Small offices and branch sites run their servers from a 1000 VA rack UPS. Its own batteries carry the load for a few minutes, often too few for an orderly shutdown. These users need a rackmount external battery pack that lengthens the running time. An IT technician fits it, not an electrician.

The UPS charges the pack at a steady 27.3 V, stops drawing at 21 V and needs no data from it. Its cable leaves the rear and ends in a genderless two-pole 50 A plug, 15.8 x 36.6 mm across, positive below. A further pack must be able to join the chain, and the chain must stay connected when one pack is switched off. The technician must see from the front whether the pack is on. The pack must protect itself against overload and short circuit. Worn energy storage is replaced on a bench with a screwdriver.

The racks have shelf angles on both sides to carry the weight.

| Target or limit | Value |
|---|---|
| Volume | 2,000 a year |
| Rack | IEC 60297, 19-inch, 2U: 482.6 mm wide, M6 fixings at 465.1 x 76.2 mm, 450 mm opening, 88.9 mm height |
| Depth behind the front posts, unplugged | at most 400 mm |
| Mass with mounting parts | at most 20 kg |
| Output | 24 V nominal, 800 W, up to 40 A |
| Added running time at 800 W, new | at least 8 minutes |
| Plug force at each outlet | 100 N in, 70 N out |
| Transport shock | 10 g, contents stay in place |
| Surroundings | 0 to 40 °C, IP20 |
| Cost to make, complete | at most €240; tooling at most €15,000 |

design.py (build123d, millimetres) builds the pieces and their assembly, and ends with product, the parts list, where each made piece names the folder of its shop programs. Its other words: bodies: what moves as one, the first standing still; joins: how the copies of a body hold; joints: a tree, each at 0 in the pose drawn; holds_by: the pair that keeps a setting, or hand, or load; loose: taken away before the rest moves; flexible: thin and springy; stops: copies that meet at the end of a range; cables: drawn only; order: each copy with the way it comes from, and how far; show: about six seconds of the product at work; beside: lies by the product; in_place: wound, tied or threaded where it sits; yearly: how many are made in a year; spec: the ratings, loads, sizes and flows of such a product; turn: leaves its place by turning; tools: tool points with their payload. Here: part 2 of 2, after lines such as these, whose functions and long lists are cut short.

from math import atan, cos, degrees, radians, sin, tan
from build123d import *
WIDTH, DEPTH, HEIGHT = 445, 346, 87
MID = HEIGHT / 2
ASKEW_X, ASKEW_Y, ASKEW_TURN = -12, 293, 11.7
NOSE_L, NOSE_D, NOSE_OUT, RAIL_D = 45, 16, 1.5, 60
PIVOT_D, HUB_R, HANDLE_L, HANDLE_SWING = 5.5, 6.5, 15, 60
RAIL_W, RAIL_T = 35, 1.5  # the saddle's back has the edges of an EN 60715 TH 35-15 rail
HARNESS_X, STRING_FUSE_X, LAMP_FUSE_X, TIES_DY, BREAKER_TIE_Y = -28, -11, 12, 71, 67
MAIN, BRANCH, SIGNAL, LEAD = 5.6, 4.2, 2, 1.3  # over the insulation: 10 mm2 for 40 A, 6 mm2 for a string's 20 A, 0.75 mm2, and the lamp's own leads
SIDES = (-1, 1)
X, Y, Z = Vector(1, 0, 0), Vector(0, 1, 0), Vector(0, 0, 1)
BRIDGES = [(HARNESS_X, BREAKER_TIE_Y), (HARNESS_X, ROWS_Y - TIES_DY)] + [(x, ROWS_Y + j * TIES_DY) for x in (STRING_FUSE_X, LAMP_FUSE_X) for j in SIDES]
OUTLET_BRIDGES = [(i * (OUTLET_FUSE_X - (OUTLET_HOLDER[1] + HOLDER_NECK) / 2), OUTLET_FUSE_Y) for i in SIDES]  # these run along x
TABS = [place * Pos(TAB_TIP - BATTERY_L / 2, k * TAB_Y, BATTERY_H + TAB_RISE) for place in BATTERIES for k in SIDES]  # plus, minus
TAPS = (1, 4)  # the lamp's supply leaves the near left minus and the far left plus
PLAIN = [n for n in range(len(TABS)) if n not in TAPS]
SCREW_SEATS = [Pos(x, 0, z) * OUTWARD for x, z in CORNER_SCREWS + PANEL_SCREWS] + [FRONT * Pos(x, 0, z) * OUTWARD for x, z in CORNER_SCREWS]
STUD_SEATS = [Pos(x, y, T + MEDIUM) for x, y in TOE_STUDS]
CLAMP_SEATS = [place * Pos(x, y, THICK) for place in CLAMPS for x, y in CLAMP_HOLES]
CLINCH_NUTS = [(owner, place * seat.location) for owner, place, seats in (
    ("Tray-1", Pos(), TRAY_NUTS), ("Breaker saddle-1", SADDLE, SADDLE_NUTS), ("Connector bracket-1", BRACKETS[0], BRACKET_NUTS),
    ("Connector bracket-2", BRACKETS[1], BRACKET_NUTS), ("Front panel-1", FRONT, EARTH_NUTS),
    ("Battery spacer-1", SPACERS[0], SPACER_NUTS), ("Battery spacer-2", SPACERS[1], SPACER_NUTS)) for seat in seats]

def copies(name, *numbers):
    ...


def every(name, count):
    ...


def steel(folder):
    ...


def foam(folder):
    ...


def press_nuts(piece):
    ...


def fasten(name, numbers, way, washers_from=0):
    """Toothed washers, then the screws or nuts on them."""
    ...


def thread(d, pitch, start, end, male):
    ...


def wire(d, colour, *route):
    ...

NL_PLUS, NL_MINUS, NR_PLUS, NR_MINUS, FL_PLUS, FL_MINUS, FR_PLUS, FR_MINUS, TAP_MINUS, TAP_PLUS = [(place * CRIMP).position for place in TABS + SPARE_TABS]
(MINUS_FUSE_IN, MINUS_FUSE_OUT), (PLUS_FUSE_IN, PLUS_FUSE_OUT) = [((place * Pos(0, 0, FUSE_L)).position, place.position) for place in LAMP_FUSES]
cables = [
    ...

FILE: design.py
    wire(SIGNAL, "black", (MINUS_FUSE_IN, Y), ((LAMP_FUSE_X, 182, 35), Z), (TAP_MINUS, -X)),
]

BATTERY_UNIT = "sealed lead-acid battery 12 V 9 Ah, 151 x 65 x 94, F2 tabs"
BREAKER_UNIT = "DC circuit breaker, 2 poles, 40 A, with auxiliary contact, for 35 mm rail"
CONNECTOR_UNIT = "genderless battery connector, 2 poles, 50 A, contacts for 10 mm2"
LAMP_UNIT = "panel indicator lamp 8 mm, LED, 24 V DC, red"
BLACK = "blackened steel"

LOOSE = every("Rack bracket", 2) + every("Bracket screw", 8) + every("Lid screw", 2)
RECEPTACLES = list(zip(every("Receptacle", 6) + every("Piggyback receptacle", 2), [*PLAIN, *TAPS]))
FUSES, TIES = every("String fuse", 2) + every("Fuse holder", 2) + every("Outlet fuse", 2), every("Cable tie", len(BRIDGES + OUTLET_BRIDGES))

product = {
    "name": "Rackmount external battery pack, 2U, 24 V 18 Ah",
    "yearly": 2000,
    "pieces": {
        "Tray": steel("tray"),
        "Connector panel": steel("connector_panel"),
        "Front panel": steel("front_panel"),
        "Lid": steel("lid"),
        "Breaker saddle": steel("breaker_saddle"),
        "Connector bracket": steel("connector_bracket"),
        "Battery fence": steel("battery_fence"),
        "Battery spacer": steel("battery_spacer"),
        "Battery clamp": steel("battery_clamp"),
        "Rack bracket": steel("rack_bracket"),
        "Long pad": foam("long_pad"),
        "Short pad": foam("short_pad"),
        "Battery": {"bought": BATTERY_UNIT, "material": "ABS", "finish": "#8fdc3c plastic", "grams": 2550},
        "Battery tab": {"bought": BATTERY_UNIT, "material": "tinned copper", "finish": "tin", "grams": 2.5},
        "Receptacle": {"bought": "push-on crimp terminal 6.3 x 0.8, for 4 to 6 mm2, with insulating boot", "material": "tinned brass", "finish": "black plastic", "grams": 2.5},
        "Piggyback receptacle": {"bought": "piggyback push-on crimp terminal 6.3 x 0.8, for 4 to 6 mm2, with insulating boot", "material": "tinned brass", "finish": "black plastic", "grams": 3},
        "Lamp receptacle": {"bought": "insulated push-on crimp terminal 6.3 x 0.8, for 0.5 to 1.5 mm2", "material": "tinned brass", "finish": "black plastic", "grams": 1},
        "String fuse": {"bought": "in-line holder with 6 mm2 leads and a blade fuse, 25 A, 32 V", "material": "PA6 V0", "finish": "black plastic", "grams": 14},
        "Outlet fuse": {"bought": "in-line holder with 10 mm2 leads and a MAXI blade fuse, 50 A, 32 V", "material": "PA6 V0", "finish": "black plastic", "grams": 40},
        "Fuse holder": {"bought": "in-line fuse holder with a 5 x 20 ceramic fuse, 0.5 A", "material": "PA6 V0", "finish": "black plastic", "grams": 5},
        "Breaker": {"bought": BREAKER_UNIT, "material": "PA6 V0", "finish": "white plastic", "grams": 190},
        "Breaker handle": {"bought": BREAKER_UNIT, "material": "PA6 V0", "finish": "black plastic", "grams": 4},
        "Breaker clip": {"bought": BREAKER_UNIT, "material": "acetal (POM)", "finish": "white plastic", "grams": 3},
        "Breaker terminal": {"bought": BREAKER_UNIT, "material": "tinned copper", "finish": "tin", "grams": 7},
        "Auxiliary terminal": {"bought": BREAKER_UNIT, "material": "tinned copper", "finish": "tin", "grams": 1},
        "Connector": {"bought": CONNECTOR_UNIT, "material": "PC V0", "finish": "#e4e1d8 plastic", "grams": 18},
        "Connector contact": {"bought": CONNECTOR_UNIT, "material": "silver-plated copper", "finish": "silver", "grams": 7},
        "Lamp": {"bought": LAMP_UNIT, "material": "brass, nickel-plated", "finish": "nickel", "grams": 4.1, "threads": [thread(8, 0.75, 0, -16, True)]},
        "Lamp lens": {"bought": LAMP_UNIT, "material": "PC", "finish": "red plastic", "grams": 0.1},
        "Lamp nut": {"bought": LAMP_UNIT, "material": "brass, nickel-plated", "finish": "nickel", "grams": 0.6, "threads": [thread(8, 0.75, -2, -4, False)]},
        "Lamp leads": {"bought": LAMP_UNIT, "material": "copper in pvc", "finish": "black plastic", "grams": 0.4},
        "Panel screw": {"bought": "ISO7045 M4x8", "finish": BLACK},
        "Clamp screw": {"bought": "ISO7045 M4x8", "finish": BLACK},
        "Earth screw": {"bought": "ISO7045 M4x8", "finish": "zinc steel"},
        "Connector screw": {"bought": "ISO7045 M3x25", "finish": BLACK},
        "Connector washer": {"bought": "ISO7089 M3"},
        "Connector nut": {"bought": "ISO10511 M3"},
        "Lid screw": {"bought": "countersunk screw DIN 965 M3 x 6, black zinc", "material": "steel", "finish": BLACK, "grams": 0.4, "threads": [thread(3, 0.5, -1.65, -6, True)]},  # bonds the lid through its bare countersink
        "Bracket screw": {"bought": "countersunk screw DIN 965 M4 x 8, head 7.5, black zinc", "material": "steel", "finish": BLACK, "grams": 0.9, "threads": [thread(4, 0.7, -2.2, -8, True)]},
        "Toothed washer": {"bought": "toothed lock washer DIN 6797 A 4.3, black zinc", "material": "spring steel", "finish": BLACK, "grams": 0.1},  # locks, and bonds the sheets to the earth screw
        "Clinch nut": {"bought": "CLINCH M4", "finish": BLACK},  # clinch nuts are zinc plated and take the sheet's powder coat
        "Lid nut": {"bought": "CLINCH M3", "finish": BLACK},
        "Stud": {"bought": "STUD M4x8"},
        "Stud nut": {"bought": "ISO4032 M4"},
        "Cable tie": {"bought": "cable tie 2.5 x 100, nylon, 80 N", "material": "pa66", "finish": "black nylon", "grams": 0.3, "flexible": True},
    },
    "bodies": {"case": [], "handle": ["Breaker handle-1"], "lid": ["Lid-1"]},
    "joins": [
        *[[fence, "Tray-1", "weld"] for fence in every("Battery fence", 4)],  # spot welds: three in the foot, two under each wing
        *[[spacer, "Tray-1", "weld"] for spacer in every("Battery spacer", 2)],  # two spot welds in each foot
        *[[name, "Tray-1", "press"] for name in every("Stud", 2) + every("Lid nut", 2)],  # studs and nuts are clinched: the sheet flows into a groove in each
        *[[f"Clinch nut-{n}", owner, "press"] for n, (owner, _) in enumerate(CLINCH_NUTS, 1)],
        *[[pad, "Tray-1", "glue"] for pad in every("Long pad", 8)],  # the pads are self-adhesive
        *[[f"Short pad-{n}", f"Battery clamp-{(n + 1) // 2}", "glue"] for n in range(1, 5)],
        *[[name, f"Battery tab-{n + 1}", "press"] for name, n in RECEPTACLES],  # spring jaws grip the tab, and pull off by hand
        *[[f"Lamp receptacle-{n}", f"Piggyback receptacle-{n}", "press"] for n in (1, 2)],
        *[[tie, "Tray-1", "tie"] for tie in TIES],
        *[[tie, fuse, "tie"] for tie, fuse in zip(TIES[2:], FUSES)],
        ["Breaker clip-1", "Breaker saddle-1", "snap"],
        ["Lamp lens-1", "Lamp-1", "glue"],  # lens and tabs are potted, as sold
        *[[f"Battery tab-{n}", f"Battery-{(n + 1) // 2}", "glue"] for n in range(1, 9)],
    ],
    "joints": [
        {"name": "lid", "type": "slide", "on": "case", "moves": "lid", "at": [ASKEW_X, ASKEW_Y, HEIGHT], "axis": [0, 0, 1], "range": [0, 150], "loose": True},
        {"name": "switch", "type": "hinge", "on": "case", "moves": "handle", "at": [0, PIVOT_D - NOSE_OUT, MID], "axis": [0, 0, 1], "range": [0, HANDLE_SWING],
         "holds_by": ["Breaker handle-1", "Breaker-1"]},  # off at 0; the toggle and latch inside the breaker hold it
    ],
    "stops": [{"joint": "switch", "at": at, "between": ["Breaker handle-1", "Breaker-1"]} for at in (0, HANDLE_SWING)],
    "cables": cables,
    "beside": LOOSE,  # in use they are screwed into the tray's clinch nuts
    "order": [
        {"put": ["Tray-1"]},
        *press_nuts("Tray-1"),
        {"put": every("Lid nut", 2) + every("Stud", 2), "from": -Z, "travel": 20},
        {"put": every("Battery fence", 4), "from": Z, "travel": 100},
        *[step for n in (1, 2) for step in (
            {"group": f"spacer {n}", "steps": [{"put": [f"Battery spacer-{n}"]}, *press_nuts(f"Battery spacer-{n}")]},
            {"put": [f"@spacer {n}"], "from": Z, "travel": 100})],
        {"put": every("Long pad", 8), "from": Z, "travel": 100},  # after coating
        *[{"put": [f"Battery-{n}", *copies("Battery tab", 2 * n - 1, 2 * n)], "from": Z, "travel": 100} for n in range(1, 5)],
        {"group": "breaker", "steps": [  # its terminal screws face the panel, so it is wired before it goes on
            {"put": ["Breaker saddle-1"]},
            *press_nuts("Breaker saddle-1"),
            {"put": ["Breaker-1", "Breaker clip-1", "Breaker handle-1", *every("Breaker terminal", 4), *every("Auxiliary terminal", 2)],
             "turn": {"at": [RAIL_W / 2, RAIL_D - NOSE_OUT, MID], "axis": [0, 0, 1], "angle": 8}, "path": [[3, 0, 0], [0, -80, 0]]}]},
        *[{"group": f"connector {n}", "steps": [
            {"put": [f"Connector bracket-{n}"]},
            *press_nuts(f"Connector bracket-{n}"),
            {"put": [f"Connector-{n}", *copies("Connector contact", 2 * n - 1, 2 * n)], "from": -X, "travel": 20},
            *[{"put": copies(name, 2 * n - 1, 2 * n), "from": way, "travel": 30} for name, way in (("Connector washer", -X), ("Connector screw", -X), ("Connector nut", X))]]} for n in (1, 2)],
        {"group": "rear", "steps": [
            {"put": ["Connector panel-1"]},
            *[{"put": [group], "from": Y, "travel": 30} for group in ("@breaker", "@connector 1", "@connector 2")],
            *fasten("Panel screw", range(5, 13), -Y)]},
        {"put": ["@rear"], "from": -Y, "travel": 80},
        *fasten("Panel screw", range(1, 5), -Y),
        *fasten("Stud nut", (1, 2), Z, len(SCREW_SEATS)),

        {"group": "front", "steps": [
            {"put": ["Front panel-1"]},
            *press_nuts("Front panel-1"),
            {"put": ["Lamp-1", "Lamp lens-1", "Lamp leads-1"], "from": Y, "travel": 40},
            {"put": ["Lamp nut-1"], "from": -Y, "travel": 40},
            *fasten("Earth screw", (1,), Y, len(SCREW_SEATS + STUD_SEATS + CLAMP_SEATS))]},
        {"put": ["@front"], "from": Y, "travel": 40},
        *fasten("Panel screw", range(13, 17), Y),
        {"put": FUSES, "from": Z, "travel": 100},  # they and the receptacles come crimped on their wires
        *[{"put": [name for name, n in RECEPTACLES if TABS[n].position.X * i > 0], "path": [-25 * i * X, 90 * Z]} for i in SIDES],
        {"put": every("Lamp receptacle", 2), "path": [15 * X, 40 * Z]},
        {"put": TIES, "in_place": "tied"},
        *[step for n in (1, 2) for step in (  # the posts are covered by now; the screws squeeze the pads
            {"group": f"clamp {n}", "steps": [{"put": [f"Battery clamp-{n}"]}, {"put": copies("Short pad", 2 * n - 1, 2 * n), "from": -Z, "travel": 20}]},
            {"put": [f"@clamp {n}"], "from": Z, "travel": 30})],
        *fasten("Clamp screw", range(1, 5), Z, len(SCREW_SEATS + STUD_SEATS)),
        {"put": ["Lid-1"], "from": Z, "travel": 30},
        {"put": LOOSE, "from": Y, "travel": 150},
    ],
    "show": [
        {"move": {"lid": 150}, "seconds": 1.5},
        {"move": {"switch": HANDLE_SWING}, "seconds": 0.7},
        {"light": True, "seconds": 1.6},
        {"move": {"switch": 0}, "seconds": 0.7},
        {"move": {"lid": 0}, "seconds": 1.5},
    ],
    "spec": {
        "volts": 24, "watts": 800, "grams": 15600, "run_hours": 0.17, "ip": 20, "celsius": [0, 40],  # the watts are its output; IP20 with the lid shut
        "mates": [["Rack bracket-1", "rack 19 2U"]],  # with the brackets screwed on and the lid shut
        "swap": {"pull": [0, 1, 0], "grip": "Rack bracket-1", "tools": True},  # by the brackets' tabs, along the rack's shelf angles, once the plugs and the four rack screws are out
        "amps": {"Connector contact-1": 40, "Battery tab-1": 20},
        "loads": [{"on": "Connector-1", "newtons": 100, "way": [0, 1, 0]}, {"on": "Connector-1", "newtons": 70, "way": [0, -1, 0]}],  # a plug's push and pull, alike at both
    },
}
